**Background**

Libraries, museums and schools want a talking guide that visitors of all ages like to approach. The product is an indoor service robot in the shape of a nesting doll, with a face on a screen and a touchscreen at the belly. It rolls among visitors, answers questions, and goes to its charging station by itself. About 20 a year are built to order. The maker assembles robots and their electronics, and has access to machining, sheet metal, casting, moulding, forming, printing, wood and finishing suppliers.

**Goals**

- Recognise faces, hear, speak, and find the station.
- Sense obstacles ahead and at both sides.
- Face picture at least 150 mm across the diagonal. The head nods at least 10 degrees up and down.
- Touch picture at least 220 mm across the diagonal, its middle 500 to 700 mm above the floor. It tilts by hand from upright to at least 45 degrees back.
- Travel at about 0.5 km/h.
- Run 12 hours on a charge, and recharge within 10 hours when switched off.

**Constraints**

- Height 0.85 to 1.15 m; mass at most 25 kg, so that two people can carry it.
- Turn round in an aisle 1.0 m wide.
- Cross door strips 5 mm high, climb 1 in 12 ramps, and stand on them without power.
- A visitor's hand may press straight down on the middle of the touchscreen with 100 N. The screen must hold its tilt and no wheel may lift.
- The station has two sprung pins, 96 mm apart and 70 mm above the floor, giving 15 V and 5 A. The robot may arrive 15 mm off sideways.
- An emergency button must stop all powered motion, even if one switching element has failed closed.
- Dry, heated rooms with hard floors.

# The design

**What the brief asks of the structure**

The hard case is the hand on the screen. The screen stands out in front of a light, tall body, so 100 N there tries to tip the robot forwards. The other cases are the foot of a ramp, where a driven wheel can hang in the air, and a door strip, which stops small castors. I plan for 20 kg, or 196 N.

**Standing, turning and crossing strips**

1. **Driven wheels in the middle, castors at the corners.** Two 150 mm wheels, 320 apart, turn the robot about its own centre. The screen's lower corner then sweeps a radius of about 440. With the axle 150 further back it would sweep about 585 and need an aisle of 1.17 m. Four twin-wheel castors of 40 stand 160 apart across and 388 along, in blocks at the front and rear of the skirt.

2. **Each driven wheel on a sprung trailing arm.** At the foot of a 1 in 12 ramp the body bridges the wheels by 178/12 x 210/388 = 8.0 mm. Rigid wheels would hang there. The arms drop 9.1 mm, and a spring of 1.6 N/mm keeps about 34 N on each tyre at full drop, 39 N on the level. A buffer 1 mm above each bearing block lets the wheels prop the body sideways.

3. **The pivot ahead of the axle and 60 above the floor.** Driving forwards, half the pull is added to the tyres' load. A 5 mm strip asks the front castors for 68 x 0.88 = 60 N. At a friction of 0.7 the tyres give 78 x 0.7 / (1 - 0.35) = 84 N.

4. **The battery low and to the rear.** The 3.3 kg pack lies 108 behind the axle. The centre of mass is then an estimated 8 ahead of it. With the screen at 40 degrees, the rear castors lift at (196 x 170 - 78 x 178) / 161 = 121 N. Over the axle, the pack would move the centre 18 forward and this would fall to 99 N.

**Drive**

5. **Worm gearmotors, 12 V, 1.8 N m.** At 18 rpm a 150 wheel runs 8.5 m a minute, or 0.51 km/h. The ramp takes 16 N, plus about 4 N of rolling drag: 0.75 N m a wheel. A strip takes 60 x 0.075 / 2 = 2.3 N m briefly; the current limit allows 3.5 and the Oldham coupling 4. The worm should hold the robot without power, so I fit no brake.

6. **A separate axle.** A C45 steel axle in two 6001 bearings carries the wheel, so the gearbox carries only torque.

**A frame inside, a shell outside**

7. **The frame carries, the shell covers.** A 4 mm aluminium base plate, four 20 x 20 posts and two folded decks carry everything heavy. Hanging the screen on the 3 mm shell would put its tipping moment into bonded plastic. Instead, two 3 mm aluminium arms pass through slots in the shell and are bolted to all four posts.

8. **Shell sections sintered in PA12.** Moulds for these large pieces are not justified at 20 robots a year. Eight sections are bonded into a front and a rear half, then primed and painted. Flanges 16 to 18 deep stiffen the seams, and pegs locate them. The grilles and side ovals are single domes, so they are vacuum-formed in PETG.

**A head that nods inside its hood**

9. **A ball in a fixed hood.** A head that moved as a whole would open a changing gap at the neck. A 292 ball turns in a 298 bore, so the gap stays at 3. It nods 15 degrees each way on two 608 bearings.

10. **A servo through 2:1 gears.** The head weighs about 1.26 kg. Even 30 mm out of balance, it asks for 0.37 N m, against 1.2 rated and 3.6 at stall, after losses. The servo's own 2 N m at stall puts 2 / 0.018 = 111 N on the teeth. At module 1.5 that is 111 / (9 x 1.5 x 0.34) = 24 MPa at their roots, against about 40 for printed PETG.

**The screen under a hand**

11. **Two 2.5 N m torque hinges.** A press on the middle acts at most 41.5 from the tilt axis: 4.2 N m, plus up to 0.4 for the screen's weight, against 5. A latch would hold more, but needs a second hand. The screen's tray lands on the arms at 0 degrees and on the yoke at 60.

12. **Wide holes in the screen's case.** Two sintered pieces meet at eight screws over a span of 288. Holes of 3.9 let every M3 screw start, and the countersinks then draw the tray's tall bosses into line.

**Power, senses and leads**

13. **A 12.8 V, 30 Ah pack.** It holds 384 Wh, or 32 W for 12 hours. Computer, screens, cameras, fan, sonars and lamps take about 26 W. That leaves 6 W for driving, sound and converter losses.

14. **Dock pads of 44 x 26.** They allow 22 sideways. A diode keeps the bare pads dead away from the station.

15. **Two stop channels.** One contact of the button drops a relay; the other turns off a transistor in series with it. Either cuts both wheels and the servo.

16. **Senses.** Two sonars look ahead and one to each side. Cameras serve faces, docking and travel; the last looks out 411 above the floor, under the screen at every tilt.

17. **Leads.** The shell's leads part at three keyed plugs on the upper deck, and at the USB hub. Head leads pass near the nod axis with slack. Screen leads loop through the bracket.

**How the pieces are made**

- Shell, hood, head covers, screen case, screen bracket and speaker box: sintered PA12.
- Grilles and side ovals: vacuum-formed PETG, routed.
- Gears, wheels, castor risers, pivot hangers, bearing housings and sonar pods: printed PETG, laid so that the main load runs along the layers where the shape allows.
- Plates, decks, arms, yokes and battery tray: laser-cut 5052 aluminium, folded where needed.
- Axles, head pivots, hubs and spacers: turned. Bearing blocks: milled. Posts: sawn and tapped.
- Bought: motors, couplings, bearings, castors, servo, hinges, screens, cameras, sonars, battery and computer.

**Order of assembly and service**

1. Bolt posts, wheel drives and castors to the base plate.
2. Add battery tray, decks, loudspeaker, tie bar, screen arms and neck.
3. Build the head round its yoke.
4. Close the two body halves round the frame and join their plugs.
5. Close the hood round the head and fit the ear caps.
6. Fit the bracket, then drop the screen with its yoke into the arms' slots.
7. Slide in the battery from the rear, then fit the ovals.

For service, the side ovals uncover the plugs. The battery slides out through the rear hatch once one keeper is off.

**Check against the brief**

- Face, hearing, speech and docking: fitted; performance to be tested.
- Obstacles ahead and at the sides: four sonars fitted; coverage to be tested.
- Face picture: met, 175 mm. Nod: met, 15 degrees each way from level.
- Touch picture: met, 256 mm. Its middle: met, 558 to 594 high. Tilt: met, 0 to 60 degrees.
- Speed: met, 0.51 km/h.
- 12 hours: to be tested, as the margin is thin, and missed once the pack has aged to 80%: 384 x 0.8 / 12 = 25.6 W, under the 26 W drawn at rest. A larger pack or a thriftier computer is needed.
- Recharge: 30 Ah / 5 A = 6 hours; the slower end of the charge is to be tested.
- Height: met, 1005 mm. Mass: 20 kg planned, against 25; to be weighed. Lifting by the shell's side recesses is to be tested.
- Aisle: met, about 0.88 m.
- Ramp: met by calculation. Standing on it without power: the worm's hold is to be tested.
- 5 mm strip: met forwards, **missed in reverse**. There the pull unloads the tyres to 40 N of grip, and the rear castors need 53 N. This stays open: either larger rear castors are needed, or the driving program, which isn't in the model yet, must turn the robot to meet every strip nose first and reverse only to dock. The buyer has yet to agree to a stretch without strips at the station.
- 100 N on the screen: no wheel lifts, met by calculation; the lowest lifting load is about 113 N, with the screen upright. The centre of mass must be measured before release, as 11 mm further forward uses up that margin. Holding the tilt takes up to 4.6 N m of the hinges' 5, which can vary by a fifth, down to 4. Hinges sure of 2.3 N m each must be chosen, then tested.
- Station: met, 22 mm sideways.
- Emergency stop: met by two elements in series; to be tested on each robot.
- Dry, heated rooms with hard floors: no seals needed. A strip asks for a tyre friction of 60 / 108 = 0.56, to be tested on such floors.

Weak spots still to settle: at 40 degrees of tilt the hinges give way at about 50 N on the screen's lower edge; the buyer must say what it should bear. A 10 mm sill is too high. The screen tray's bosses may be strained by about 1% when the case is tightened; their creep must be worked out.

**Too easily pushed over**

**Missed.** A sideways push at the head leans the robot onto a buffer from an estimated 11 N and overturns it at about 37 N; a push from behind lifts the rear castors at (196 x 170 - 78 x 178) / 838 = 23 N and overturns it at 196 x 170 / 838 = 40 N at most. It could fall on a child, so the robot must not be released on this narrow foot; the model that follows has no broader one yet. Its reach has still to be worked out. To bear 100 N at the middle of the head, 838 up, it would need about 100 x 838 / 196 = 428 to each side, against 160 now, and about as much ahead and behind, against as little as 178. That foot must still dock, turn in the aisle and keep the driven wheels down at the foot of a ramp, where the arms have only about 1 mm of drop to spare. It must then be tested for a child leaning on the head from any side.

design.py (build123d, millimetres) builds the pieces and their assembly, and ends with product, the parts list, where each made piece names the folder of its shop programs. Its other words: bodies: what moves as one, the first standing still; joins: how the copies of a body hold; joints: a tree, each at 0 in the pose drawn; holds_by: the pair that keeps a setting, or hand, or load; lifted: off the floor for this move; stops: copies that meet at the end of a range; couples: gears, screws, belts and cables; rolls: how it runs on the floor; springs: their two ends; cables: drawn only; order: each copy with the way it comes from, and how far; show: about six seconds of the product at work; along: threaded on before the wire is fixed; yearly: how many are made in a year; spec: the ratings, loads, sizes and flows of such a product; drives: what moves each axis. Part 1 of 4:

FILE: design.py
"""Frosya, a talking service robot in the shape of a nesting doll: two driven wheels, a nodding head, a tilting belly screen."""
import math
from functools import cache

from build123d import *


# ---------------------------------------------------------------- skin
# Azimuths run from the face (-y) toward +x. Left and right are the viewer's.
HEIGHT, BELLY_D = 1005, 505
SKIRT_Z, BELLY_Z, WAIST_Z, HEAD_Z = 40, 305, 628, 838
HOOD_R, HOOD_BORE_R, BALL_R = 156, 149, 146
SKIN = ((SKIRT_Z, 200), (100, 220), (150, 234), (200, 244), (255, 250.5), (BELLY_Z, BELLY_D / 2), (355, 251), (410, 245), (470, 233),
        (525, 217), (580, 197), (WAIST_Z, 180), (682, 165), (740, 157.5), (790, HOOD_R), (HEAD_Z, HOOD_R))  # height, radius
WALL, RIB_DEPTH, RIB_T, PEG_D, PLAY = 3, 16, 4, 7, 0.2
PEG_PLAY = 0.3  # round each of the two pegs between a skirt and a belly section
SEAM_W, SEAM_DEPTH = 1, 1.2
SPIGOT_H, SPIGOT_DEPTH, SPIGOT_PLAY = 20, 12, 0.8  # the hood bears only on a pad at each screw
ARCH_Z, ARCH_AZIMUTH, NUB_AZIMUTHS = 47, 56, (33, 36)  # the skirt is cut higher beside the front block, but for a nub at its root
BEAD_R, BEAD_W, BEAD_Z = 205, 9, (38, 44)  # round the skirt's edge
FLOAT_D, SHELL_BOSS_H = 7, 13  # the M4 screws between shell and chassis float 1.5 each way
LEAD_WAY_R, LEAD_WAY_D, LEAD_WAY_AZIMUTHS = 211, 12, (17, 42, 163)  # through the shell's ledge, on both sides
BLOCK_W, BLOCK_Y, BLOCK_Z, BLOCK_BLEND = 224, -216, (46, 205), 8  # the front block, blended into the skirt
REAR_Y = -BLOCK_Y  # a like block covers the rear castors and meets the dock
HANDLE_W, HANDLE_Z, HANDLE_X, HANDLE_R, HANDLE_BLEND = 122, (541, 594), 168, 24, 3
OVAL_T, OVAL_SEAT, OVAL_LEDGE, OVAL_BAR = 2.7, 1.2, 15, 12  # OVAL_T: the formed sheet at its thinnest
GRILLE_SIZE, GRILLE_Z = (129, 196), 298  # half axes, centre
SIDE_SIZE, SIDE_Z, SIDE_CROWN = (150, 187), 310, 40  # the side ovals are turned about an axis SIDE_CROWN off the middle
SLOT_COUNT, SLOT_W, SLOT_PITCH, SLOT_Z, SLOT_HALF, SLOT_TAPER = 15, 4, 18, 177, 83, 1.6
GRILLE_SCREW_AZIMUTH, GRILLE_SCREW_Z = 18, (150, 446)
SIDE_SCREW_ANGLE, SIDE_SCREW_Z = 10, 466
DIMPLE_Z, DIMPLE_D, DIMPLE_DEPTH = (235, 367), (13, 25), 4
LAMP_AZIMUTH, LAMP_Z, LAMP_PITCH, LAMP_D, LENS_D, LAMP_GRIP = 44, 269, 85, 12, 15, 8
SKIRT_BOLTS = ((208, 137), (203, 90))  # x and z of the screws that draw the body's halves together
LAP_X, LAP_Y, LAP_Z = 196, -35, 520
TIE_X, TIE_Z, TIE_W = 157, 499, 24
POD_SIZE, POD_X, POD_Z, POD_AZIMUTH, POD_R, POD_SCREW = (66, 28, 13), 69, 70, 78, 217, 27
SONAR_BOARD, SONAR_CAN, SONAR_PITCH = (45, 20, 1.6), 16, 26  # HC-SR04
SONAR_RELIEF = (41, 20.6, 2.5)  # for the chips and pins on its back
SONAR_TAILS = (16, 20.6, 3)  # relief in the pod for the solder tails of its socket
HOOD_SCREW_AZIMUTHS, HOOD_SCREW_Z, HOOD_SINK = (44, 86, 136), 639, 0.6
BROW_ANGLE, CHIN_ANGLE, LOBE_R, RIM_W = 68, -32, 61, 12  # the hood's opening, seen from the side
NOTCH_Z, NOTCH_W, NOTCH_ANGLE = 741, 31, 27
LUG_SIZE, LUG_Y, LUG_BOLT_Z, LUG_BLEND = (25, 20), -20, 999, 2
CHEST_BOLT_Y, CHEST_BOLT_Z, CHEST_GRIP = 157, 660, 8
EAR_D, EAR_X, EAR_H, EAR_SCREW_R = 78, 152, 13, 25
EAR_GRIP, POD_GRIP = 4.6, 8.5  # under the screws' heads
MIC_AZIMUTH, MIC_Z, MIC_SIZE, MIC_D, MIC_L = -112, 820, (22, 31, 13), 9.7, 6.7
HOOD_TURN = 45  # a hood half lies across the corners of the printer's chamber
PANEL_SIZE, PANEL_Z = (150, 50), 562
DOCK_CAMERA_Z = 74  # the robot backs into its docking station, which is sold apart
CONTACT_SIZE, CONTACT_X, CONTACT_SEAT, CONTACT_GRIP, STUD_D = (44, 26), 48, 1.5, 6.5, 4  # the dock's two sprung pins land on these pads
NAV_CAMERA_Z, NAV_EYE_D = SLOT_Z + 13 * SLOT_PITCH, 16  # it looks level through the grille, under the screen at every tilt
CAMERA_BOARD, CAMERA_PITCH, CAMERA_LENS, CAMERA_L = 32, 28, 14, 16  # 32 x 32 USB camera board
HOLDER_FOOT, HOLDER_EARS, CAMERA_PARTS = (17, 17, 5), (20, 4.4), 1.5  # its M12 lens holder, and the height of the parts beside it
CAMERA_POST_D = 6  # each board stands on posts, clear of its holder and parts

# ---------------------------------------------------------------- head (about the ball's centre, the face toward -y)
HEAD_UP, NOD = 10, 15  # it stands HEAD_UP above level, and nods NOD each way from level
HEAD_WALL, CAP_X = 2.4, 104
FACE_Y, FACE_Z, FACE_FLAT, FACE_WINDOW = -78, 16, (168, 100), (152, 86)
FACE_BEVEL = (23, 20, 14)  # sides, top, bottom
LCD_SIZE, LCD_HOLES = (165, 100, 7), (157, 115)  # 7 inch HDMI panel, 1024 x 600
EYE_SIZE, EYE_Z, EYE_Y, EYE_FLARE, FACE_CAMERA_Y = (33, 15), 105, -89, 58, -71
NECK_OPENING = (152, 124)  # its edges meet the yoke's legs 2 degrees past each end of the nod
CHEEK_X, CHEEK_R, CHEEK_SCREW, CAP_SCREW_Y = 102, 97, (45, 80), 40
LEG_X, LEG_W, LEG_FOOT, LEG_BOLT = 70, 54, 34, (50, 15)
HOUSING_D, HOUSING_L, HOUSING_FLANGE, HOUSING_BOLT_Y = 30, 16, 4, 20  # HOUSING_L: beyond the leg
PIVOT_D = 12
GEAR_MODULE, PINION_TEETH, SEGMENT_TEETH, SEGMENT_COUNT, BACKLASH = 1.5, 24, 48, 9, 0.4
GEAR_CENTRES = GEAR_MODULE * (PINION_TEETH + SEGMENT_TEETH) / 2
SEGMENT_W, PINION_W, SEGMENT_SCREW_Y = 15, 9, 17
PILOT_PLAY = 0.2  # servo, housing, pinion and segment each sit in a pilot; together they shift 0.4, and the mesh binds at 0.55
SERVO_CASE, SERVO_MID, SERVO_HOLES = (40.4, 20), -10.1, (49.5, 10)  # standard servo
SERVO_END, SERVO_LEAD_Z = SERVO_MID + SERVO_CASE[0] / 2, -22.7  # where its lead leaves the case
SERVO_NOTCH = (5, 3)  # width and depth of the notch that lets the lead through the window
HORN_D, HORN_TOP, HORN_PITCH, HORN_PILOT = 20, 17, 14, 2  # its 25-tooth disc horn
HORN_SCREW, PINION_BORE = (5.4, 1.5), 6.5  # the head of the horn's M3 screw, and the bore that clears it

# ---------------------------------------------------------------- belly screen (about the middle of its face, z out of the glass)
SCREEN_AT, SCREEN_TILT, TILT_RANGE = (0, -339, 585), 40, (0, 60)  # tilt: back from upright
CASE_SIZE, CASE_R, CASE_FRONT, CASE_WINDOW = (292, 203, 34), 12, 4, (241, 164)
TOUCH_SIZE, TOUCH_AREA = (250, 172, 14), (217, 136)  # 10.1 inch touch monitor
CASE_SCREW_SIDE, CASE_SCREW_END = (137, 44), (64, 93)
CASE_HOLE_D = 3.9  # wide, so that all eight M3 screws start; their cones then draw the tray's tall bosses into line
PLUG_NOTCH, PLUG_HOOD, PLUG_CHEEK = 65, 11, 6
SCREEN_PLUGS = {"HDMI plug": (14, 15), "USB plug": (-8, 9), "Audio plug": (-22, 6)}  # place along the left edge, width of the socket
PLUG_DEPTH, PLUG_L, PLUG_TAIL = 13, 29, 20
PLUG_GRIP = 0.02  # a plug is drawn so far into its socket's springs
TOUCH_PADS = (200, 130)
HINGE_SIZE, HINGE_T, HINGE_BARREL, HINGE_PITCH, HINGE_SPLIT = 50, 6, 13, 30, 31
HINGE_X, HINGE_PAD, TILT_LUG_X = 70, 1, 100
PIVOT_DEPTH = CASE_SIZE[2] + HINGE_PAD + HINGE_BARREL / 2
YOKE_Y, YOKE_BOLT_Y, YOKE_DROP = (7, 57), (17, 47), 12  # behind and under the tilt axis
ARM_Z, ARM_TAIL = (515, 565), 20
ARM_BOLT_Z = sum(ARM_Z) / 2
FLANGE_W, FLANGE_Z, FLANGE_T, FLANGE_ROUND, BOX_BLEND = 292, (481, 596), 4, 2.5, 4
BOX_ROOT, BOX_MOUTH, BOX_Y, BOX_Z = (264, 84), (246, 72), (-120, -230), 542
FLANGE_SCREWS = ((35, 588), (41, 539), (29, 490))  # azimuth, height
SCREEN_CABLE_AT = (-82, 538)

# ---------------------------------------------------------------- chassis
THIN, THICK, BASE_T = 2, 3, 4
BASE_Z, BASE_R, SHELL_BOLT_R, SHELL_BOLT_AZIMUTHS = 106, 202, 188, (10, 55, 125, 170)
BASE_TOP = BASE_Z + BASE_T
BASE_WINDOWS = ((-62, 110, 60), (60, 96, 56))  # y, width, depth
NECK_WINDOWS = ((0, -53, 160), (-56, 53, 48), (56, 53, 48))  # x, y, width
GROMMET_AT, GROMMET_D, WAY_D, NECK_WAY = 112, 20, 50, (0, 15)
WHEEL_D, WHEEL_W, TRACK, RIM_D = 150, 26, 320, 126
AXLE_Z, AXLE_D, AXLE_COLLAR_D = WHEEL_D / 2, 12, 16
HUB_D, HUB_NOSE, HUB_FLANGE, WHEEL_PCD, WASHER_T = 20, (15, 3), (42, 4), 32, 1.6  # nose and flange: diameter, length
KEY_SIZE, KEY_X, KEYSEAT, KEYWAY = (16, 4), 147, 2.5, 1.8  # DIN 6885 A 4 x 4 x 16
MOTOR_X, MOTOR_HOLES, MOTOR_MID, MOTOR_SHAFT, SHAFT_FLAT = 70, (48, 30), -11, 8, 3  # 58 x 40 worm gearmotor
COUPLING_X, COUPLING_D, COUPLING_L, COUPLING_HUB, TONGUE = 74, 25, 28, 9, (6, 3.5)  # Oldham coupling 25 x 28
BEARING_X, BEARING_BLOCK, BEARING_BOLTS, COVER_SCREW_Y, SPACER_L = 103, (32, 52), (18, 40), 20, 12
AXLE_BEARING, HEAD_BEARING = (12, 28, 8, 17.1), (8, 22, 7, 12.5)  # 6001 and 608: bore, outside, width, inner ring
HEAD_SEAT = HEAD_BEARING[1] - 0.08  # press fit of the 608 in plastic
CASTOR_H, CASTOR_TRAIL, CASTOR_WHEEL, CASTOR_W, CASTOR_TREAD = 49, 16, 40, 40, 13  # twin-wheel castor 40
CASTOR_STEM, CASTOR_COLLAR, CASTOR_PIN = (8, 15), 3, (7, 21)  # its M8 stem, hexagon and swivel pin
CASTOR_SPAN = (160, 388)
RISER_D, RISER_FLANGE, RISER_RIB, RISER_BOSS = 20, 14, 5, 14
RISER_SCREWS = ((24, -14), (24, 14), (44, 0))  # toward the robot's middle, and across
# Each driven wheel trails on a sprung arm, which presses it on the floor with 39 N and lets it drop 9 mm at the foot of a ramp or beside a sill.
SWING_Y, SWING_Z, SWING_EYE_R = -120, 60, 12  # the pivot, and the metal round it
SWING_LOW, SWING_HIGH, SWING_TAIL, SWING_CHEEK_END = 45, 97, 45, -32  # the arm's underside and top; y of its end, and of its outer cheek's
BUSH, BUSH_FLANGE = (8, 10, 10), (15, 1)  # flanged plain bush: bore, outside, length; flange
GUIDE_D, GUIDE_L, GUIDE_HEAD = 8, 70, 13  # shoulder screws ISO 7379, as pivots and as spring guides
GUIDE_Y, GUIDE_SLOT = -48, (13, 10)  # the slot moves 1.3 across its guide over the arm's travel
SWING_GAP = GUIDE_L - THICK - PLAY
SWING_HOLES = (GUIDE_D + 0.1, 6.1)  # for the pivot's shoulder and for its thread
HANGER_W, HANGER_TOP, HANGER_BOLTS, EYE_R = SWING_GAP - 2 * BUSH_FLANGE[1] - 2 * PLAY, (44, 14), (28, 44), 10
SPRING_D, SPRING_FITTED = 16, BASE_Z - SWING_LOW - THICK
REBOUND_D, REBOUND_T = 14, 3  # a rubber washer on the guide's head ends the drop
BUFFER_D, BUFFER_H = (20, 15.6), 8  # 1 over the bearing block: the wheels prop the body sideways
POST_X, POST_Y, POST, POST_L, POST_TAP = 100, 75, 20, 540, 16  # 20 x 20 profile, slot 6
SLOT_LIP, SLOT_DEEP = 1.8, 6.5
PENNY_T = 1.2  # washers as wide as the post bridge its slots under every cross bolt
POST_FRONT, NECK_Z = -POST_Y - POST / 2, BASE_TOP + POST_L
BATTERY_SIZE, BATTERY_Y, BATTERY_Z, BATTERY_PORT = (140, 175, 85), 108, 164, (45, 68)  # it lies above the rear hatch's sill, and slides straight out
TRAY_X, TRAY_FOOT, TRAY_Y, TRAY_BOLT = 60, 18, (38, 145), (140, 83)
KEEPER_W, KEEPER_FOOT, KEEPER_BAR, KEEPER_BOLT, KEEPER_PAD_X = 48, 22, (30, 54), (15, 13), 45
PAD_D, PAD_T = 20, 7  # 10 mm foam, squeezed 30%
DECK_Y, DECK_FLANGE, LOWER_DECK_Z, UPPER_DECK_Z = (-83, 165), 26, 282, 372
BOARD_SIZE, BOARD_HOLES, BOARD_AT, STANDOFF_H = (150, 110), (140, 100), (0, 75), 8
AMP_SIZE, AMP_HOLES, AMP_AT = (60, 44), (52, 36), (-40, -35)
FUSE_AT, HUB_AT, HUB_HOLES, DECK_WAY = (45, 146), (-45, 112), 84, (20, 92)
COMPUTER_SIZE, COMPUTER_HOLES, COMPUTER_AT = (128, 120, 38), (100, 100), (0, -15)
FAN_SIZE, FAN_HOLES, FAN_AT, FAN_FOOT = (60, 15), 50, (32, 160, 42), 30
SPEAKER_Z, SPEAKER_BOX, SPEAKER_PCD, SPEAKER_WING, SPEAKER_WALL = 322, (126, 100), 137, 5, 2.4  # 130 mm loudspeaker
SOCKETS = {  # on the controller board: reference, JST series, x, y, turn. Only a left and a right lead of one kind have like plugs.
    "battery": ("J1", "VH", -66, -30, 270), "panel": ("J2", "PH", -68, -8, 90), "left shell": ("J3", "XH", -68, 22, 90), "right shell": ("J4", "XH", 68, 22, 90),
    "left motor": ("J5", "XH", -32, -48, 0), "servo": ("J6", "XH", 0, -48, 0), "right motor": ("J7", "XH", 32, -48, 0), "amplifier": ("J8", "VH", 66, -34, 90),
    "fan": ("J9", "PH", 68, -8, 90), "computer": ("J10", "VH", -46, 48, 0), "screens": ("J11", "XH", 48, 48, 0), "link": ("J12", "PH", 24, 48, 0),
    "dock": ("J13", "VH", 42, -9, 0)}
SHELL_LOOM, PANEL_LOOM = (17, 8), (23.4, 11)  # cut-outs for the snap-in sockets at which the shell's leads part
SHELL_LOOM_Y, PANEL_LOOM_Y, LOOM_Z, LOOM_IN, LOOM_OUT = -35, 125, -15.5, 14, 13
CHARGE_D, USB_D = 20, 19  # GX20 and M19 panel sockets
NANO_AT = (0, 30)  # the Arduino Nano's middle; its USB socket, for loading programs, looks to the rear

INSERT_M3, INSERT_M4, INSERT_M5, INSERT_M8 = (4, 6), (5.6, 8), (6.4, 9.5), (9.6, 12.7)  # heat-set inserts: hole, length. Their knurls, which melt in, are not drawn
PILOT_22, PILOT_29 = 1.8, 2.3  # for thread-forming screws
TAP_RUN = 2  # the tap drill goes so much deeper than the thread
SIDES = (-1, 1)
UP, DOWN = (0, 0, 1), (0, 0, -1)
ABOVE = (Align.CENTER, Align.CENTER, Align.MIN)


# ---------------------------------------------------------------- helpers
def sin(angle):
    return math.sin(math.radians(angle))


def cos(angle):
    return math.cos(math.radians(angle))


def tan(angle):
    return math.tan(math.radians(angle))


def facing(origin, way, x_dir=None):
    """A place whose z axis points the given way."""
    return Plane(origin, x_dir or ((1, 0, 0) if abs(Vector(way).normalized().X) < 0.9 else (0, 1, 0)), way).location


def grid(sizes, x=0, y=0, z=0):
    return [Pos(x + i * sizes[0] / 2, y + j * sizes[1] / 2, z) for i in SIDES for j in SIDES]


def lifted(places, height):
    return [place * Pos(0, 0, height) for place in places]


def flipped(places, depth):
    """The places on the far side of a grip, looking the other way."""
    return [place * Pos(0, 0, -depth) * Rot(180, 0, 0) for place in places]


def peg(places, d, start, end, mode=Mode.ADD):
    """A cylinder along each place's z axis."""
    with Locations(*lifted(places, (start + end) / 2)):
        Cylinder(d / 2, abs(end - start), mode=mode)


def bore(places, d, start, end):
    peg(places, d, start, end, Mode.SUBTRACT)


def block(x, y, z, mode=Mode.ADD):
    """A box between three pairs of limits."""
    with Locations(tuple(sum(pair) / 2 for pair in (x, y, z))):
        Box(*(abs(b - a) for a, b in (x, y, z)), mode=mode)


def tapped(places, d, core, depth):
    """A blind thread with the drilled hole under it."""
    bore(places, d, 0, -depth)
    bore(places, core, 0, -depth - TAP_RUN)


def lead_in(places, d):
    """A chamfer of 0.5 at the mouth of a bore."""
    with Locations(*places):
        Cone(d / 2 - 0.5, d / 2 + 1.5, 2, mode=Mode.SUBTRACT)


def funnel_cut(places, d, slope, start, end):
    """A conical recess whose floor, d across, lies at start."""
    with BuildPart(mode=Mode.PRIVATE) as cone:
        for z in (start, (start + end) / 2, end):
            with BuildSketch(Plane.XY.offset(z)):
                Circle(d / 2 + slope * (z - start))
        loft()
    add([place * Rot(0, 0, 90) * cone.part for place in places], mode=Mode.SUBTRACT)


def countersink(places):
    """For ISO 10642 M3."""
    funnel_cut(places, 3, 1, -1.86, 1)


def insert_holes(places, insert):
    bore(places, insert[0], 1, -insert[1] - 2)


@cache
def meridian(rows, offset):
    """The profile through rows, offset square to itself; its parameter is the height."""
    def through(points, slopes):
        return Edge.make_spline([Vector(r, 0, z) for z, r in points], [Vector(s, 0, 1) for s in slopes], parameters=[z for z, _ in points], scale=False)
    ends = [(b[1] - a[1]) / (b[0] - a[0]) for a, b in (rows[:2], rows[-2:])]
    curve = through(rows, ends).geom_adaptor()
    return through([(z, r + offset * math.hypot(1, curve.DN(z, 1).X())) for z, r in rows], ends)


def radius(z, offset=0, rows=SKIN):
    return meridian(rows, offset).geom_adaptor().Value(z).X()


def spot(azimuth, z, offset=0, rows=SKIN):
    """A place on the skin, its z axis outward and its x axis level."""
    r, slope = radius(z, offset, rows), meridian(rows, offset).geom_adaptor().DN(z, 1).X()
    return Rot(0, 0, azimuth) * facing((0, -r, z), (0, -1, -slope), (1, 0, 0))


def skin_section(offset, low, high, rows=SKIN, domed=False):
    """Half the doll's upright section between two heights."""
    heights = [low, *(z for z, _ in rows if low < z < high), high]
    slopes = [Vector(meridian(rows, offset).geom_adaptor().DN(z, 1).X(), 0, 1) for z in (low, high)]
    side = Edge.make_spline([Vector(radius(z, offset, rows), 0, z) for z in heights], slopes, parameters=heights, scale=False)
    top = Vector(0, 0, high + (HOOD_R + offset) * domed)
    crown = Edge.make_tangent_arc(side @ 1, UP, top) if domed else Edge.make_line(side @ 1, top)
    return Face(Wire([side, crown, Edge.make_line(top, (0, 0, low)), Edge.make_line((0, 0, low), side @ 0)]))


@cache
def skin(offset, low=SKIRT_Z, high=WAIST_Z, rows=SKIN, domed=False):
    """The doll's solid of revolution."""
    return Solid.revolve(skin_section(offset, low, high, rows, domed), 360, Axis.Z).rotate(Axis.Z, 27)


@cache
def oval_prism(plane, size, z, grow, start):
    """An upright ellipse, drawn outward from start along the plane's normal."""
    with BuildPart() as prism:
        with BuildSketch(Plane(plane.z_dir * start + Vector(0, 0, z), UP, plane.z_dir)):
            Ellipse(size[1] + grow, size[0] + grow)
        extrude(amount=150)
    return prism.part


def strip(points, t):
    """The section of a bent sheet along its middle line, with inside radii of one thickness."""
    with BuildSketch(mode=Mode.PRIVATE) as section:
        with BuildLine():
            FilletPolyline(*points, radius=1.5 * t)
        trace(line_width=t)
    return section.sketch.clean()


def gear_outline(teeth, count, hub_r=None):
    """Involute teeth of 20 degrees, centred on +x; fewer than all of them close over a hub."""
    pitch_r = GEAR_MODULE * teeth / 2
    base_r, root_r, tip_r = pitch_r * cos(20), pitch_r - 1.25 * GEAR_MODULE, pitch_r + GEAR_MODULE
    involute = lambda r: math.degrees(math.tan(a := math.acos(min(base_r / r, 1))) - a)
    half = lambda r: 90 / teeth - math.degrees(BACKLASH / 4 / pitch_r) + involute(pitch_r) - involute(r)
    polar = lambda r, angle: (r * cos(angle), r * sin(angle))
    middles = [(k - (count - 1) / 2) * 360 / teeth for k in range(count)]
    with BuildSketch(mode=Mode.PRIVATE) as gear:
        with BuildLine():
            for middle in middles:
                for way in SIDES:
                    ThreePointArc(*[polar(r, middle + way * half(r)) for r in (root_r, pitch_r, tip_r)])
                Line(polar(tip_r, middle - half(tip_r)), polar(tip_r, middle + half(tip_r)))
                if middle != middles[-1] or count == teeth:
                    Line(polar(root_r, middle + half(root_r)), polar(root_r, middle + 360 / teeth - half(root_r)))
            if count < teeth:
                Polyline(polar(root_r, middles[-1] + half(root_r)), (0, hub_r), (0, -hub_r), polar(root_r, middles[0] - half(root_r)))
        make_face()
    return gear.sketch


def side_oval_rows():
    """A fuller dome that meets the seat all round the side oval's edge."""
    rows = []
    for z in range(100, 530, 35):
        across = SIDE_SIZE[0] ** 2 * (1 - ((z - SIDE_Z) / SIDE_SIZE[1]) ** 2)
        rows.append((z, math.sqrt((math.sqrt(radius(z, PLAY - OVAL_SEAT) ** 2 - across) - SIDE_CROWN) ** 2 + across)))
    return tuple(rows)


# ---------------------------------------------------------------- places
FRONT, RIGHT = Plane.XZ, Plane.YZ
HALF_TURNS = [Rot(0, 0, 180), Rot(0, 0, 0)]  # left and right, or rear and front, share their pieces
HEAD = Location((0, 0, HEAD_Z), (-HEAD_UP, 0, 0))
SCREEN = Location(SCREEN_AT, (90 - SCREEN_TILT, 0, 0))
TILT_AXIS = (SCREEN * Pos(0, 0, -PIVOT_DEPTH)).position
SIDE_DOME = side_oval_rows()
OVAL_FACE = OVAL_T - OVAL_SEAT

GRILLE_SPOTS = [spot(s * GRILLE_SCREW_AZIMUTH, z, OVAL_FACE) for s in SIDES for z in GRILLE_SCREW_Z]
SIDE_SPOTS = [Pos(SIDE_CROWN, 0, 0) * spot(90 + s * SIDE_SCREW_ANGLE, SIDE_SCREW_Z, OVAL_T, SIDE_DOME) for s in SIDES]
DIMPLES = [Pos(SIDE_CROWN, 0, 0) * spot(90, z, OVAL_T - DIMPLE_DEPTH, SIDE_DOME) for z in DIMPLE_Z]
OVAL_SPOTS = [turn * place for turn in HALF_TURNS for place in GRILLE_SPOTS + SIDE_SPOTS + DIMPLES]
LAMPS = [spot(s * LAMP_AZIMUTH, LAMP_Z + k * LAMP_PITCH, -1.2) for s in SIDES for k in range(3)]
FRONT_PODS = [facing((s * POD_X, BLOCK_Y, POD_Z), (0, -1, 0)) for s in SIDES]
SIDE_PODS = [Rot(0, 0, s * POD_AZIMUTH) * facing((0, -POD_R, POD_Z), (0, -1, 0)) for s in SIDES]
PODS = [SIDE_PODS[0], *FRONT_PODS, SIDE_PODS[1]]
POD_SCREWS = [pod * Pos(s * POD_SCREW, 0, 0) for pod in PODS for s in SIDES]
SKIRT_SPOTS = [facing((s * x, 0, z), (0, -1, 0)) for s in SIDES for x, z in SKIRT_BOLTS]
LAP_SPOTS = [facing((s * LAP_X, LAP_Y, LAP_Z), (s, 0, 0)) for s in SIDES]
TIE_SPOTS = [facing((s * TIE_X, POST_FRONT - THICK, TIE_Z), (0, -1, 0)) for s in SIDES]
SHELL_SPOTS = [facing((s * SHELL_BOLT_R * sin(a), -SHELL_BOLT_R * cos(a), BASE_TOP), DOWN) for a in SHELL_BOLT_AZIMUTHS for s in SIDES]
SHELL_INSERTS = flipped(SHELL_SPOTS, SHELL_BOSS_H)
LEAD_WAYS = [Rot(0, 0, s * a) * Pos(0, -LEAD_WAY_R, BASE_TOP) for a in LEAD_WAY_AZIMUTHS for s in SIDES]  # front pods, side pods, dock
HOOD_SPOTS = [spot(s * a, HOOD_SCREW_Z) for a in HOOD_SCREW_AZIMUTHS for s in SIDES]
HOOD_HEADS = lifted(HOOD_SPOTS, -HOOD_SINK)
FLANGE_SPOTS = [spot(s * a, z) for s in SIDES for a, z in FLANGE_SCREWS]
CHEST_SPOTS = [facing((-CHEST_GRIP, s * CHEST_BOLT_Y, CHEST_BOLT_Z), (-1, 0, 0)) for s in SIDES]
LUG_SPOT = facing((-CHEST_GRIP, LUG_Y, LUG_BOLT_Z), (-1, 0, 0))
EARS = [facing((s * EAR_X, 0, HEAD_Z), (s, 0, 0)) for s in SIDES]
EAR_HOLES = [Rot(0, 0, 45 + 90 * k) * Pos(EAR_SCREW_R, 0, 0) for k in range(4)]
MIC = spot(MIC_AZIMUTH, MIC_Z)
PANEL = spot(180, PANEL_Z, 2)
PANEL_HOLES = grid([size - 12 for size in PANEL_SIZE])
STOP_AT, SWITCH_AT, CHARGE_AT, USB_AT = Pos(-44, 0, 0), Location((-6, 0, 0), (0, 0, 90)), Pos(23, 0, 0), Pos(51, 0, 0)
DOCK_CAMERA = facing((0, REAR_Y - CAMERA_L - 2, DOCK_CAMERA_Z), (0, 1, 0))
CONTACTS = [facing((s * CONTACT_X, REAR_Y - CONTACT_SEAT, POD_Z), (0, 1, 0)) for s in SIDES]  # plus, minus; on the floors of their seats
NAV_CAMERA = facing((0, CAMERA_L + 4 - round(radius(NAV_CAMERA_Z)), NAV_CAMERA_Z), (0, -1, 0))
FACE_CAMERA = facing((0, FACE_CAMERA_Y, EYE_Z), (0, -1, 0))
CAMERA_HOLES = [Pos(s * CAMERA_PITCH / 2, s * CAMERA_PITCH / 2, 0) for s in SIDES]
LCD = facing((0, FACE_Y + WALL + PLAY + LCD_SIZE[2], FACE_Z), (0, -1, 0))
CHEEKS = [facing((s * CHEEK_X, 0, 0), (s, 0, 0)) for s in SIDES]  # x runs along y, z outward
CHEEK_HOLES = grid([2 * v for v in CHEEK_SCREW])
CAP_HOLES = [Pos(s * CAP_SCREW_Y, 0, 0) for s in SIDES]
SEGMENT_HOLES = [Pos(s * SEGMENT_SCREW_Y, 0, 0) for s in SIDES]
LEG_FACE = facing((LEG_X, 0, HEAD_Z), (1, 0, 0))
HOUSING_HOLES = [Pos(s * HOUSING_BOLT_Y, 0, 0) for s in SIDES]
SERVO_ON_LEG = facing((LEG_X, 0, HEAD_Z - GEAR_CENTRES), (1, 0, 0), UP)
SERVO = HALF_TURNS[0] * SERVO_ON_LEG
LEG_HOLES = [Pos(LEG_BOLT[0], s * LEG_BOLT[1], 0) for s in SIDES]
CASE_HOLES = grid([2 * v for v in CASE_SCREW_SIDE]) + grid([2 * v for v in CASE_SCREW_END])
ARM_X = POST_X + POST / 2
HINGES = [facing((s * HINGE_X, 0, -CASE_SIZE[2] - HINGE_PAD), DOWN, (0, -1, 0)) for s in SIDES]  # the moving leaves, on the screen
YOKE = Pos(0, TILT_AXIS.Y, TILT_AXIS.Z + HINGE_BARREL / 2)  # the web's underside, over the tilt axis
FIXED_LEAVES = [facing((s * HINGE_X, 0, 0), DOWN, (0, -1, 0)) for s in SIDES]  # on the yoke
HINGE_SPOTS, LEAF_SPOTS = ([leaf * Pos(side * HINGE_PITCH / 2, s * HINGE_PITCH / 2, 0) for leaf in leaves for s in SIDES] for side, leaves in ((1, HINGES), (-1, FIXED_LEAVES)))
YOKE_HOLES = [facing((s * ARM_X, y, -HINGE_BARREL / 2 - YOKE_DROP), (s, 0, 0)) for s in SIDES for y in YOKE_BOLT_Y]
PLUG_SPOTS = {name: facing((-TOUCH_SIZE[0] / 2, y, -PLUG_DEPTH), (-1, 0, 0), (0, -1, 0)) for name, (y, _) in SCREEN_PLUGS.items()}

AXLE = facing((0, 0, AXLE_Z), (1, 0, 0))  # the right drive; z runs outward along the axle, y up
MOTOR = AXLE * Pos(0, 0, MOTOR_X)
MOTORS = [HALF_TURNS[0] * MOTOR, MOTOR * Rot(0, 0, 180)]  # both cans point to the rear
MOTOR_SPOTS = [motor * place for motor in MOTORS for place in grid(MOTOR_HOLES, MOTOR_MID)]
BLOCK_MID, BLOCK_END = BEARING_X + BEARING_BLOCK[0] / 2, BEARING_X + BEARING_BLOCK[0]
BLOCK_HOLES = grid(BEARING_BOLTS, BLOCK_MID)
BEARING_SEATS = [BLOCK_END - 2 * AXLE_BEARING[2] - SPACER_L, BLOCK_END - AXLE_BEARING[2]]
COVER_HOLES = [Pos(s * COVER_SCREW_Y, 0, 0) for s in SIDES]
WHEEL_X = (TRACK - WHEEL_W) / 2
WHEEL_BOLTS = [Rot(0, 0, a) * Pos(WHEEL_PCD / 2, 0, 0) for a in (60, 180, 300)]
KEY = facing((AXLE_D / 2 - KEYSEAT, 0, KEY_X), (1, 0, 0), UP)
COUPLING_HUBS = [Pos(0, 0, COUPLING_X) * Rot(0, 0, 180), Pos(0, 0, COUPLING_X + COUPLING_L) * Rot(180, 0, 0) * Rot(0, 0, 90)]  # on the motor, on the axle
SET_SCREW_HOLE = facing((0, 0, COUPLING_HUB / 2), (0, -1, 0))
CASTORS = [place * Rot(0, 0, 90) for place in grid(CASTOR_SPAN, z=CASTOR_H)]  # trailing to the rear
RISERS = [facing(place.position, UP, (-place.position.X, -place.position.Y, 0)) for place in CASTORS]
RISER_HOLES = [Pos(x, y, BASE_Z - CASTOR_H) for x, y in RISER_SCREWS]
RISER_SPOTS = [riser * hole for riser in RISERS for hole in RISER_HOLES]
SWING_SCREWS = [facing((s * (MOTOR_X + THICK), SWING_Y, SWING_Z), (s, 0, 0)) for s in SIDES]  # the shoulder seats on the arm's inner cheek
HANGERS = [facing(middle.position, (1, 0, 0)) for middle in lifted(SWING_SCREWS, SWING_GAP / 2)]
HANGER_ENDS = [facing((0, 0, s * HANGER_W / 2), (0, 0, s)) for s in SIDES]
HANGER_HOLES = [facing((i * HANGER_BOLTS[0] / 2, BASE_Z - SWING_Z, j * HANGER_BOLTS[1] / 2), (0, 1, 0)) for i in SIDES for j in SIDES]
HANGER_SPOTS = [hanger * hole for hanger in HANGERS for hole in HANGER_HOLES]
GUIDES = [Pos(s * BLOCK_MID, GUIDE_Y, 0) for s in SIDES]
POSTS = grid((2 * POST_X, 2 * POST_Y))
GROMMETS = [Pos(s * GROMMET_AT, GROMMET_AT, 0) for s in SIDES]
TRAY_HOLES = grid(TRAY_BOLT, 0, sum(TRAY_Y) / 2)
KEEPERS = [Pos(0, BATTERY_Y, BATTERY_Z) * turn * Pos(0, BATTERY_SIZE[1] / 2 + PAD_T, 0) for turn in HALF_TURNS]  # front, rear
KEEPER_HOLES = [Pos(s * KEEPER_BOLT[0], KEEPER_BOLT[1], 0) for s in SIDES]
KEEPER_SPOTS = [keeper * hole for keeper in KEEPERS for hole in KEEPER_HOLES]
BATTERY_SOCKET = facing((BATTERY_PORT[0], BATTERY_SIZE[1] / 2, BATTERY_PORT[1]), (0, 1, 0))
DECK_X = POST_X - POST / 2
DECK_BOLT_Z = 9 - DECK_FLANGE
DECK_HOLES = [facing((i * DECK_X, j * POST_Y, DECK_BOLT_Z), (i, 0, 0)) for i in SIDES for j in SIDES]
POST_CROSS_HOLES = ([facing((POST / 2, 0, z - BASE_TOP), (1, 0, 0)) for z in (LOWER_DECK_Z + DECK_BOLT_Z, UPPER_DECK_Z + DECK_BOLT_Z, ARM_BOLT_Z)]
                    + [facing((0, POST / 2, z - BASE_TOP), (0, 1, 0)) for z in (SPEAKER_Z, TIE_Z)])
SHELL_LOOMS = [facing((s * DECK_X, SHELL_LOOM_Y, LOOM_Z), (s, 0, 0)) for s in SIDES]  # on the upper deck, behind the side ovals
PANEL_LOOM_AT = facing((-DECK_X, PANEL_LOOM_Y, LOOM_Z), (-1, 0, 0))
STANDOFFS = grid(BOARD_HOLES, *BOARD_AT) + grid(AMP_HOLES, *AMP_AT)
FUSE_HOLES = [Pos(FUSE_AT[0], FUSE_AT[1] + s * 13, 0) for s in SIDES]
HUB_BOLTS = [Pos(HUB_AT[0], HUB_AT[1] + s * HUB_HOLES / 2, 0) for s in SIDES]
FAN_FEET = [Pos(FAN_AT[0] + s * 20, FAN_AT[1] - FAN_FOOT + 9, 0) for s in SIDES]
FAN = facing((FAN_AT[0], FAN_AT[1] - THIN, FAN_AT[2]), (0, -1, 0))
SPEAKER_BACK = facing((0, POST_FRONT, SPEAKER_Z), (0, -1, 0))
SPEAKER_HOLES = [Rot(0, 0, 45 + 90 * k) * Pos(SPEAKER_PCD / 2, 0, 0) for k in range(4)]


# ---------------------------------------------------------------- body shell
@cache
def body_room():
    """The hollow of the body, less its seam flanges, ledges and bosses."""
    with BuildPart() as rib:
        extrude(skin_section(5, SKIRT_Z + 20, WAIST_Z) - skin_section(-RIB_DEPTH, SKIRT_Z, WAIST_Z + 5), amount=RIB_T, both=True)
    with BuildPart() as bar:  # behind the side oval's dimples
        extrude(skin_section(6, 135, 475) - skin_section(2 - RIB_DEPTH, 130, 480), amount=OVAL_BAR, dir=(0, 1, 0))
        mirror(about=Plane.YZ)
    with BuildPart() as belt:
        peg([Pos(0, 0, BELLY_Z)], BELLY_D + 10, -RIB_T, RIB_T)
        bore([Pos(0, 0, BELLY_Z)], BELLY_D - 2 * RIB_DEPTH - 4, -RIB_T, RIB_T)
    with BuildPart() as ledge:  # it stands on the base plate
        peg([Pos(0, 0, BASE_TOP)], BELLY_D, 0, RIB_T)
        bore([Pos(0, 0, BASE_TOP)], 2 * BASE_R - 14, 0, RIB_T)
        with Locations(*[Rot(0, 0, s * a - 90) * Pos(SHELL_BOLT_R + 22, 0, BASE_TOP) for a in SHELL_BOLT_AZIMUTHS for s in SIDES]):
            Box(60, 16, SHELL_BOSS_H, align=ABOVE)
    with BuildPart() as room:
        add(skin(-WALL, high=WAIST_Z - 10))
        with PolarLocations(0, 4):
            add(rib.part, mode=Mode.SUBTRACT)
        block((WALL - BLOCK_W / 2, BLOCK_W / 2 - WALL), (BLOCK_Y + WALL, REAR_Y - WALL), (SKIRT_Z, BASE_TOP + 1))
        add(bar.part, mode=Mode.SUBTRACT)
        add(belt.part, mode=Mode.SUBTRACT)
        add(ledge.part, mode=Mode.SUBTRACT)
        for s in SIDES:
            block((s * (HANDLE_X - WALL), s * 250), (-HANDLE_W / 2 - WALL, HANDLE_W / 2 + WALL), (HANDLE_Z[0] - WALL, HANDLE_Z[1] + WALL), Mode.SUBTRACT)
            for x, z in SKIRT_BOLTS:
                with BuildSketch(FRONT.offset(-14)):
                    with Locations((s * (x + 14), z)):
                        SlotCenterToCenter(28, 16)
                extrude(amount=150, mode=Mode.SUBTRACT)
        bore(LAP_SPOTS, 18, 0, 40)
        bore(TIE_SPOTS, 21, 0, 110)
        bore(LAMPS, 20, 0, -LAMP_GRIP)
        bore(FLANGE_SPOTS, 11, 0, -11)
        bore([turn * place for turn in HALF_TURNS for place in GRILLE_SPOTS + SIDE_SPOTS], 11, 0, -15)
        with Locations(*FRONT_PODS):
            Box(POD_SIZE[0], POD_SIZE[1], 20, mode=Mode.SUBTRACT)
        with Locations(*SIDE_PODS):
            Box(POD_SIZE[0], POD_SIZE[1], 36, mode=Mode.SUBTRACT)
        bore([DOCK_CAMERA * hole for hole in CAMERA_HOLES], CAMERA_POST_D, 0, CAMERA_L)
        with Locations(*CONTACTS):
            Box(CONTACT_SIZE[0] + 4, CONTACT_SIZE[1] + 4, 2 * CONTACT_GRIP, mode=Mode.SUBTRACT)
        with Locations(PANEL):
            Box(PANEL_SIZE[0] + 4, PANEL_SIZE[1] + 4, 44, mode=Mode.SUBTRACT)
    return room.part


@cache
def body_holes():
    """Seats, screw holes and cable ways of the body, as solids."""
    oval_screws = lifted([turn * place for turn in HALF_TURNS for place in GRILLE_SPOTS + SIDE_SPOTS], -OVAL_T)
    with BuildPart() as holes:
        peg(LAMPS, LENS_D + 0.4, 0, 5)
        peg(LAMPS, LAMP_D + 0.2, 1, -10)
        peg(POD_SCREWS, PILOT_22, 0, -9)
        with Locations(*[pod * Pos(0, -6, 0) for pod in PODS]):
            Box(16, 9, 44)  # the sonar's plug
        with Locations(*PODS):
            Box(*SONAR_RELIEF[:2], 2 * SONAR_RELIEF[2])
        for places, d, head, grip, reach in ((SKIRT_SPOTS, 4.5, 11, 8, 170), (LAP_SPOTS, 4.5, 12, 5, 40), (TIE_SPOTS, FLOAT_D, 15, 6, 120)):
            peg(places, head, grip, reach)
            peg(places, d, -1, grip)
        peg(SKIRT_SPOTS, INSERT_M4[0], 0, -INSERT_M4[1] - 2)
        peg(SHELL_INSERTS, INSERT_M4[0], 1, -INSERT_M4[1] - 1)
        peg(SHELL_SPOTS, 4.5, 1, -SHELL_BOSS_H)
        peg(LEAD_WAYS, LEAD_WAY_D, -1, RIB_T + 1)
        peg(FLANGE_SPOTS + lifted(HOOD_SPOTS, -WALL - PLAY) + oval_screws, INSERT_M3[0], 1, -INSERT_M3[1] - 2)
        peg([DOCK_CAMERA * hole for hole in CAMERA_HOLES], PILOT_22, -1, 7)
        with BuildSketch(*CONTACTS):
            RectangleRounded(CONTACT_SIZE[0] + 0.8, CONTACT_SIZE[1] + 0.8, 4.4)
        extrude(amount=2 * CONTACT_SEAT)
        peg(CONTACTS, STUD_D + 0.6, 1, -CONTACT_GRIP - 1)
        for s in SIDES:  # the screen's arms
            block((s * (ARM_X - 1.5), s * (ARM_X + THICK + 1.5)), (-260, -100), (ARM_Z[0] - 1.5, ARM_Z[1] + 1.5))
        peg([facing((SCREEN_CABLE_AT[0], -150, SCREEN_CABLE_AT[1]), (0, -1, 0))], 26, 0, 100)
        with BuildSketch(PANEL):
            RectangleRounded(PANEL_SIZE[0] - 22, PANEL_SIZE[1] - 8, 4)
        extrude(amount=-45)
        peg([PANEL * hole for hole in PANEL_HOLES], PILOT_29, 1, -10)
    return holes.part


@cache
def body_shell():
    """The whole body from the skirt to the waist, before it is divided."""
    with BuildPart() as handle:
        with BuildSketch(RIGHT.offset(HANDLE_X)):
            with Locations((0, sum(HANDLE_Z) / 2)):
                RectangleRounded(HANDLE_W, HANDLE_Z[1] - HANDLE_Z[0], HANDLE_R)
        extrude(amount=70)
        fillet(handle.faces().sort_by(Axis.X)[0].edges(), 16)
    with BuildPart() as foot:
        block((-BLOCK_W / 2, BLOCK_W / 2), (BLOCK_Y, -150), (SKIRT_Z, BLOCK_Z[1]))
        fillet(foot.edges().filter_by(Axis.Z).group_by(Axis.Y)[0], 6)
    with BuildPart() as doll:
        add(skin(0, high=WAIST_Z - SEAM_W))
        add([turn * handle.part for turn in HALF_TURNS], mode=Mode.SUBTRACT)
        fillet([edge for mouth in doll.faces().sort_by(SortBy.AREA)[-1].inner_wires() for edge in mouth.edges()], HANDLE_BLEND)
        for turn in HALF_TURNS:
            add(turn * foot.part)
            fillet([edge for edge in doll.edges(Select.NEW) if edge.center().Z > BLOCK_Z[0]], BLOCK_BLEND)
    with BuildPart() as bead:
        with BuildSketch(Plane.XZ.rotated((0, 0, 12))):
            with Locations((BEAD_R - BEAD_W / 2, sum(BEAD_Z) / 2)):
                RectangleRounded(BEAD_W, BEAD_Z[1] - BEAD_Z[0], 2)
        revolve()
    with BuildPart() as seam:  # between the halves, from the side ovals to the waist
        block((-300, 300), (-SEAM_W / 2, SEAM_W / 2), (SIDE_Z + SIDE_SIZE[1] + 2, WAIST_Z))
        add(skin(-0.8), mode=Mode.SUBTRACT)
    with BuildPart() as seats:  # the ovals lie in shallow rebates
        add([turn * oval_prism(*oval, 0.6, 150) for turn in HALF_TURNS for oval in ((FRONT, GRILLE_SIZE, GRILLE_Z), (RIGHT, SIDE_SIZE, SIDE_Z))])
        add(skin(-OVAL_SEAT), mode=Mode.SUBTRACT)
    with BuildPart() as grille_window:
        add(oval_prism(FRONT, GRILLE_SIZE, GRILLE_Z, -OVAL_LEDGE, 170))
        block((-150, 150), (-300, 0), (GRILLE_SCREW_Z[0] + 10, GRILLE_SCREW_Z[1] - 10), Mode.INTERSECT)
    with BuildPart() as side_windows:
        add(oval_prism(RIGHT, SIDE_SIZE, SIDE_Z, -OVAL_LEDGE, 170))
        block((0, 300), (-150, 150), (160, SIDE_SCREW_Z - 14), Mode.INTERSECT)
        block((0, 300), (0, OVAL_BAR + 2), (0, WAIST_Z), Mode.SUBTRACT)  # the rear half keeps a bar for the dimples' screws
    with BuildPart() as arch:
        with BuildSketch():
            Polygon((0, 0), (-400 * tan(ARCH_AZIMUTH), -400), (400 * tan(ARCH_AZIMUTH), -400), align=None)
            for s in SIDES:
                Polygon((0, 0), *[(s * 400 * tan(a), -400) for a in NUB_AZIMUTHS[::s]], align=None, mode=Mode.SUBTRACT)
        extrude(amount=ARCH_Z)
        block((-BLOCK_W / 2 - BLOCK_BLEND, BLOCK_W / 2 + BLOCK_BLEND), (0, -400), (BLOCK_Z[0], ARCH_Z), Mode.SUBTRACT)
    with BuildPart() as body:
        add([doll.part, bead.part])
        add([seam.part, *[turn * arch.part for turn in HALF_TURNS]], mode=Mode.SUBTRACT)
        add(skin(-SEAM_DEPTH, WAIST_Z - SEAM_W, WAIST_Z))
        add(skin(-WALL - SPIGOT_PLAY, WAIST_Z, WAIST_Z + SPIGOT_H))
        peg(HOOD_SPOTS, 12, -WALL - PLAY, -WALL - 3)
        with BuildSketch(*lifted(SIDE_PODS, -16)):
            SlotOverall(POD_SIZE[0] + 2, POD_SIZE[1] + 2)
        extrude(amount=16)
        with BuildSketch(PANEL):  # console for the rear panel
            RectangleRounded(PANEL_SIZE[0] + 6, PANEL_SIZE[1] + 6, 9)
        extrude(amount=-24)
        bore([DOCK_CAMERA], CAMERA_LENS + 4, -1, 50)
        add(seats.part, mode=Mode.SUBTRACT)
        add(body_room(), mode=Mode.SUBTRACT)
        add([skin(-SPIGOT_DEPTH, WAIST_Z - 12, WAIST_Z + SPIGOT_H + 1), side_windows.part, mirror(side_windows.part, Plane.YZ, mode=Mode.PRIVATE),
             *[turn * grille_window.part for turn in HALF_TURNS]], mode=Mode.SUBTRACT)
        peg([turn * place for turn in HALF_TURNS for place in SIDE_SPOTS], 9, -OVAL_T - 0.05, -12)
        add(body_holes(), mode=Mode.SUBTRACT)
    return body.part

def body_section(side, depth, upper):
    """An eighth of the body: side -1 left or 1 right, depth -1 front or 1 rear. Pegs locate the bonded faces."""
    level_pegs = [Pos(side * radius(BELLY_Z, -10) * sin(a), depth * radius(BELLY_Z, -10) * cos(a), BELLY_Z) for a in (37, 50)]
    upright_peg = [facing((0, depth * radius(z, -10), z), (1, 0, 0)) for z in [(135, 505)[upper]]]
    with BuildPart() as section:
        add(body_shell())
        block((0, side * 300), (0, depth * 300), (BELLY_Z, HEAD_Z if upper else 0), Mode.INTERSECT)
        if upper:
            bore(level_pegs, PEG_D + 2 * PEG_PLAY, -1, RIB_T + 1)
        else:
            peg(level_pegs, PEG_D, -1, RIB_T)
        if side > 0:
            bore(upright_peg, PEG_D + 2 * PLAY, -1, RIB_T + 1)
        else:
            peg(upright_peg, PEG_D, -1, RIB_T)
        if depth > 0:
            dimple = [HALF_TURNS[side > 0] * DIMPLES[upper] * Pos(0, 0, -OVAL_T)]
            peg(dimple, 14, 0, -16)
            insert_holes(dimple, INSERT_M3)
        if depth > 0 and upper:  # a tongue laps into the front half
            block((side * (LAP_X - 11), side * LAP_X), (LAP_Y - 8, 18), (LAP_Z - 8, LAP_Z + 8))
            block((side * (LAP_X - 11), side * (radius(LAP_Z + 8) - 2.5)), (1, 18), (LAP_Z - 8, LAP_Z + 8))
            bore([LAP_SPOTS[side > 0]], INSERT_M4[0], 0, -12)
    return section.part


def make_skirt_front_left():
    return body_section(-1, -1, False)


def make_skirt_front_right():
    return body_section(1, -1, False)


def make_skirt_rear_left():
    return body_section(-1, 1, False)


def make_skirt_rear_right():
    return body_section(1, 1, False)


def make_belly_front_left():
    return body_section(-1, -1, True)


def make_belly_front_right():
    return body_section(1, -1, True)


def make_belly_rear_left():
    return body_section(-1, 1, True)


def make_belly_rear_right():
    return body_section(1, 1, True)


# ---------------------------------------------------------------- ovals, pods and bracket
def grille_slots():
    """Height and half length of each slot."""
    return [(SLOT_Z + k * SLOT_PITCH, SLOT_HALF - k * SLOT_TAPER) for k in range(SLOT_COUNT)]


def side_dome(offset):
    """The side oval's inner (offset 0) or outer face, with its two dimples, as a solid."""
    sunk = (OVAL_T - offset) * tan(17)
    with BuildPart() as dome:
        add(Pos(SIDE_CROWN, 0, 0) * skin(offset, SIDE_DOME[0][0], SIDE_DOME[-1][0], SIDE_DOME))
        funnel_cut(lifted(DIMPLES, offset - OVAL_T), DIMPLE_D[0] + 2 * sunk, (DIMPLE_D[1] - DIMPLE_D[0]) / 2 / DIMPLE_DEPTH, 0, 3 * DIMPLE_DEPTH)
    return dome.part


@cache
def make_grille():
    """The slotted oval: loudspeaker grille in front, and the same piece as vent and hatch at the rear, where its eye takes a finger"""
    with BuildPart() as grille:
        add(skin(OVAL_FACE, 95, 505))
        add(skin(-OVAL_SEAT, 90, 510), mode=Mode.SUBTRACT)
        bore(GRILLE_SPOTS, 3.6, 1, -5)
        countersink(GRILLE_SPOTS)
        add(oval_prism(FRONT, GRILLE_SIZE, GRILLE_Z, 0, 150), mode=Mode.INTERSECT)
        with BuildSketch(FRONT.offset(200)):
            for z, half in grille_slots():
                with Locations((0, z)):
                    SlotOverall(2 * half, SLOT_W)
            with Locations((0, NAV_CAMERA_Z)):
                Circle(NAV_EYE_D / 2)
        extrude(amount=70, mode=Mode.SUBTRACT)
    return grille.part


@cache
def make_side_oval():
    with BuildPart() as oval:
        add(side_dome(OVAL_T))
        add(side_dome(0), mode=Mode.SUBTRACT)
        add(oval_prism(RIGHT, SIDE_SIZE, SIDE_Z, 0, 150), mode=Mode.INTERSECT)
        bore(SIDE_SPOTS + DIMPLES, 3.6, 1, -5)
        countersink(SIDE_SPOTS + DIMPLES)
    return oval.part


@cache
def make_sonar_pod():
    with BuildPart() as pod:
        with BuildSketch():
            SlotOverall(*POD_SIZE[:2])
        extrude(amount=POD_SIZE[2])
        chamfer(pod.faces().sort_by(Axis.Z)[-1].edges(), 2)
        Box(SONAR_BOARD[0] + 0.6, SONAR_BOARD[1] + 0.6, SONAR_BOARD[2], align=ABOVE, mode=Mode.SUBTRACT)
        bore([Pos(s * SONAR_PITCH / 2, 0, 0) for s in SIDES], SONAR_CAN + 0.6, 0, POD_SIZE[2])
        block((-9, 9), (2, 8), (0, POD_SIZE[2]), Mode.SUBTRACT)  # over the module's crystal
        with Locations((0, 0, SONAR_BOARD[2])):
            Box(*SONAR_TAILS, align=ABOVE, mode=Mode.SUBTRACT)
        screws = [Pos(s * POD_SCREW, 0, 0) for s in SIDES]
        bore(screws, 2.6, 0, POD_SIZE[2])
        bore(screws, 4.8, POD_GRIP, POD_SIZE[2])
    return pod.part


@cache
def make_dock_contact():
    """A plated pad with a clinched stud; z = 0 is its back. A diode keeps it dead off the dock"""
    with BuildPart() as contact:
        with BuildSketch():
            RectangleRounded(*CONTACT_SIZE, 4)
        extrude(amount=THIN)
        bore([Pos()], STUD_D, 0, THIN)
    return contact.part


def make_screen_bracket():
    """A flange that follows the belly, and a tapered box round the screen's arms."""
    def funnel(wall):
        with BuildPart() as box:
            for size, y in zip((BOX_ROOT, BOX_MOUTH), BOX_Y):
                with BuildSketch(FRONT.offset(-y)):
                    with Locations((0, BOX_Z)):
                        RectangleRounded(size[0] - 2 * wall, size[1] - 2 * wall, 6 - wall)
            loft()
        return box.part
    with BuildPart() as bracket:
        with BuildSketch(FRONT.offset(100)):
            with Locations((0, sum(FLANGE_Z) / 2)):
                RectangleRounded(FLANGE_W, FLANGE_Z[1] - FLANGE_Z[0], 14)
        extrude(amount=150)
        add(skin(FLANGE_T), mode=Mode.INTERSECT)
        outside = lambda: bracket.faces().filter_by(GeomType.REVOLUTION).sort_by(SortBy.AREA)[-1]
        fillet(outside().edges(), FLANGE_ROUND)
        add(funnel(0))
        fillet(outside().inner_wires()[0].edges(), BOX_BLEND)
        add([funnel(WALL), skin(0), oval_prism(FRONT, GRILLE_SIZE, GRILLE_Z, 1, 150)], mode=Mode.SUBTRACT)
        bore(FLANGE_SPOTS, 6.6, FLANGE_T - 1, 12)
        bore(FLANGE_SPOTS, 3.4, -1, FLANGE_T - 0.5)
    return bracket.part


# ---------------------------------------------------------------- hood
@cache
def hood():
    def opening(back, lobe):
        """A wedge about the ears' line, from the brow to the chin."""
        middle = (BROW_ANGLE + CHIN_ANGLE) / 2
        shift = back / sin(BROW_ANGLE - middle)
        apex = Vector(shift * cos(middle), HEAD_Z - shift * sin(middle))
        with BuildPart() as wedge:
            with BuildSketch(RIGHT) as outline:
                Polygon(apex, *[apex + Vector(-cos(a), sin(a)) * 400 for a in (BROW_ANGLE, middle, CHIN_ANGLE)], align=None)
                with Locations((0, HEAD_Z)):
                    Circle(LOBE_R, mode=lobe)
                if lobe == Mode.SUBTRACT:
                    fillet(outline.vertices().sort_by_distance((0, HEAD_Z, 0))[:2], 5)
            extrude(amount=200, both=True)
        return wedge.part
    with BuildPart() as room:
        add(skin(-WALL, WAIST_Z - 1, HEAD_Z, domed=True))
        add(opening(RIM_W, Mode.ADD), mode=Mode.SUBTRACT)  # the rim and the ears are thick
        block((-RIB_T, RIB_T), (0, 200), (760, HEIGHT), Mode.SUBTRACT)
        block((-RIB_T, RIB_T), (-60, 0), (HEAD_Z, HEIGHT), Mode.SUBTRACT)
        for s in SIDES:
            block((-90, 90), (s * (CHEST_BOLT_Y - 8), s * 200), (CHEST_BOLT_Z - 8.5, CHEST_BOLT_Z + 8.5), Mode.SUBTRACT)
        with Locations(MIC):
            Box(MIC_SIZE[0], MIC_SIZE[1], 12, mode=Mode.SUBTRACT)
    with BuildPart() as lug:
        with BuildSketch(RIGHT):
            with Locations((LUG_Y, HEIGHT - 12)):
                RectangleRounded(LUG_SIZE[1], 24, 8)
        extrude(amount=LUG_SIZE[0] / 2, both=True)
        fillet([edge for end in lug.faces().filter_by(Axis.X) for edge in end.edges()], 3)
    with BuildPart() as mic_pod:
        with Locations(MIC):
            Box(MIC_SIZE[0], MIC_SIZE[1], 2 * MIC_SIZE[2])
        fillet(mic_pod.edges(), 4)
    with BuildPart() as seam:
        block((-SEAM_W / 2, SEAM_W / 2), (-200, 200), (WAIST_Z, HEIGHT))
        add(skin(-SEAM_DEPTH, WAIST_Z - 1, HEAD_Z, domed=True), mode=Mode.SUBTRACT)
        add(Pos(0, 0, -SEAM_DEPTH) * lug.part, mode=Mode.SUBTRACT)
    with BuildPart() as shell:
        add(skin(0, WAIST_Z, HEAD_Z, domed=True))
        add(opening(0, Mode.SUBTRACT), mode=Mode.SUBTRACT)
        for boss in (lug, mic_pod):
            add(boss.part)
            fillet(shell.edges(Select.NEW), LUG_BLEND)
        add(room.part, mode=Mode.SUBTRACT)
        with Locations(Location((0, 0, HEAD_Z), (0, 90, 0))):
            Sphere(HOOD_BORE_R, mode=Mode.SUBTRACT)
        with BuildSketch(FRONT.offset(100)):
            with Locations((0, NOTCH_Z)):
                Polygon(*[(s * (NOTCH_W / 2 + h * tan(NOTCH_ANGLE)), h) for s, h in ((-1, 0), (1, 0), (1, 40), (-1, 40))], align=None)
        extrude(amount=80, mode=Mode.SUBTRACT)
        add(seam.part, mode=Mode.SUBTRACT)
        bore(EARS, EAR_D + 0.6, 0, 10)
        bore([ear * hole for ear in EARS for hole in EAR_HOLES], PILOT_22, 1, -8)
        countersink(HOOD_HEADS)
        bore(HOOD_SPOTS, 3.4, 0, -5)
        for places, d, head, nut in ((CHEST_SPOTS, 4.5, 12, 7.4), ([LUG_SPOT], 3.4, 6.6, 5.9)):
            bore(places, d, 0, -2 * CHEST_GRIP)
            bore(places, head, 0, 100)
            bore(flipped(places, 2 * CHEST_GRIP), head + 0.4, 3, 100)
            with BuildSketch(*flipped(places, 2 * CHEST_GRIP)):
                RegularPolygon(nut / 2, 6, major_radius=False)
            extrude(amount=3, mode=Mode.SUBTRACT)
        bore([MIC], MIC_D + 0.3, -10, MIC_SIZE[2] - 2)
        bore([MIC], 3, 0, MIC_SIZE[2] + 1)
    return shell.part


def hood_half(side):
    with BuildPart() as half:
        add(hood())
        block((0, side * 200), (-200, 200), (WAIST_Z - 1, HEIGHT + 1), Mode.INTERSECT)
    with BuildPart() as turned:
        add(half.part, rotation=(0, 0, HOOD_TURN))
    return turned.part


def make_hood_left():
    return hood_half(-1)


def make_hood_right():
    return hood_half(1)


@cache
def make_ear_cap():
    with BuildPart() as cap:
        with BuildSketch(Plane.XZ) as section:
            with BuildLine():
                Polyline((0, EAR_H), (0, 0), (EAR_D / 2, 0), (EAR_D / 2, 6))
                TangentArc((0, EAR_H), (EAR_D / 2, 6), tangent=(1, 0))
            make_face()
            fillet(section.vertices().group_by(Axis.X)[-1].sort_by(Axis.Y)[-1], 3)
        revolve()
        bore(EAR_HOLES, 2.6, 0, EAR_H)
        bore(EAR_HOLES, 4.8, EAR_GRIP, EAR_H)
    return cap.part


# ---------------------------------------------------------------- head
def ball(r):
    with BuildPart() as sphere:
        Sphere(r, rotation=(0, 90, 0))
    return sphere.part


def face_recess(grow):
    """The bevelled hollow in which the face screen lies."""
    reach = 75
    sides, top, bottom = (reach * tan(a) for a in FACE_BEVEL)
    with BuildPart() as recess:
        with BuildSketch(FRONT.offset(-FACE_Y - grow)):
            with Locations((0, FACE_Z)):
                Rectangle(FACE_FLAT[0] + grow, FACE_FLAT[1] + grow)
        with BuildSketch(FRONT.offset(reach - FACE_Y - grow)):
            with Locations((0, FACE_Z + (top - bottom) / 2)):
                Rectangle(FACE_FLAT[0] + grow + 2 * sides, FACE_FLAT[1] + grow + top + bottom)
        loft()
    return recess.part
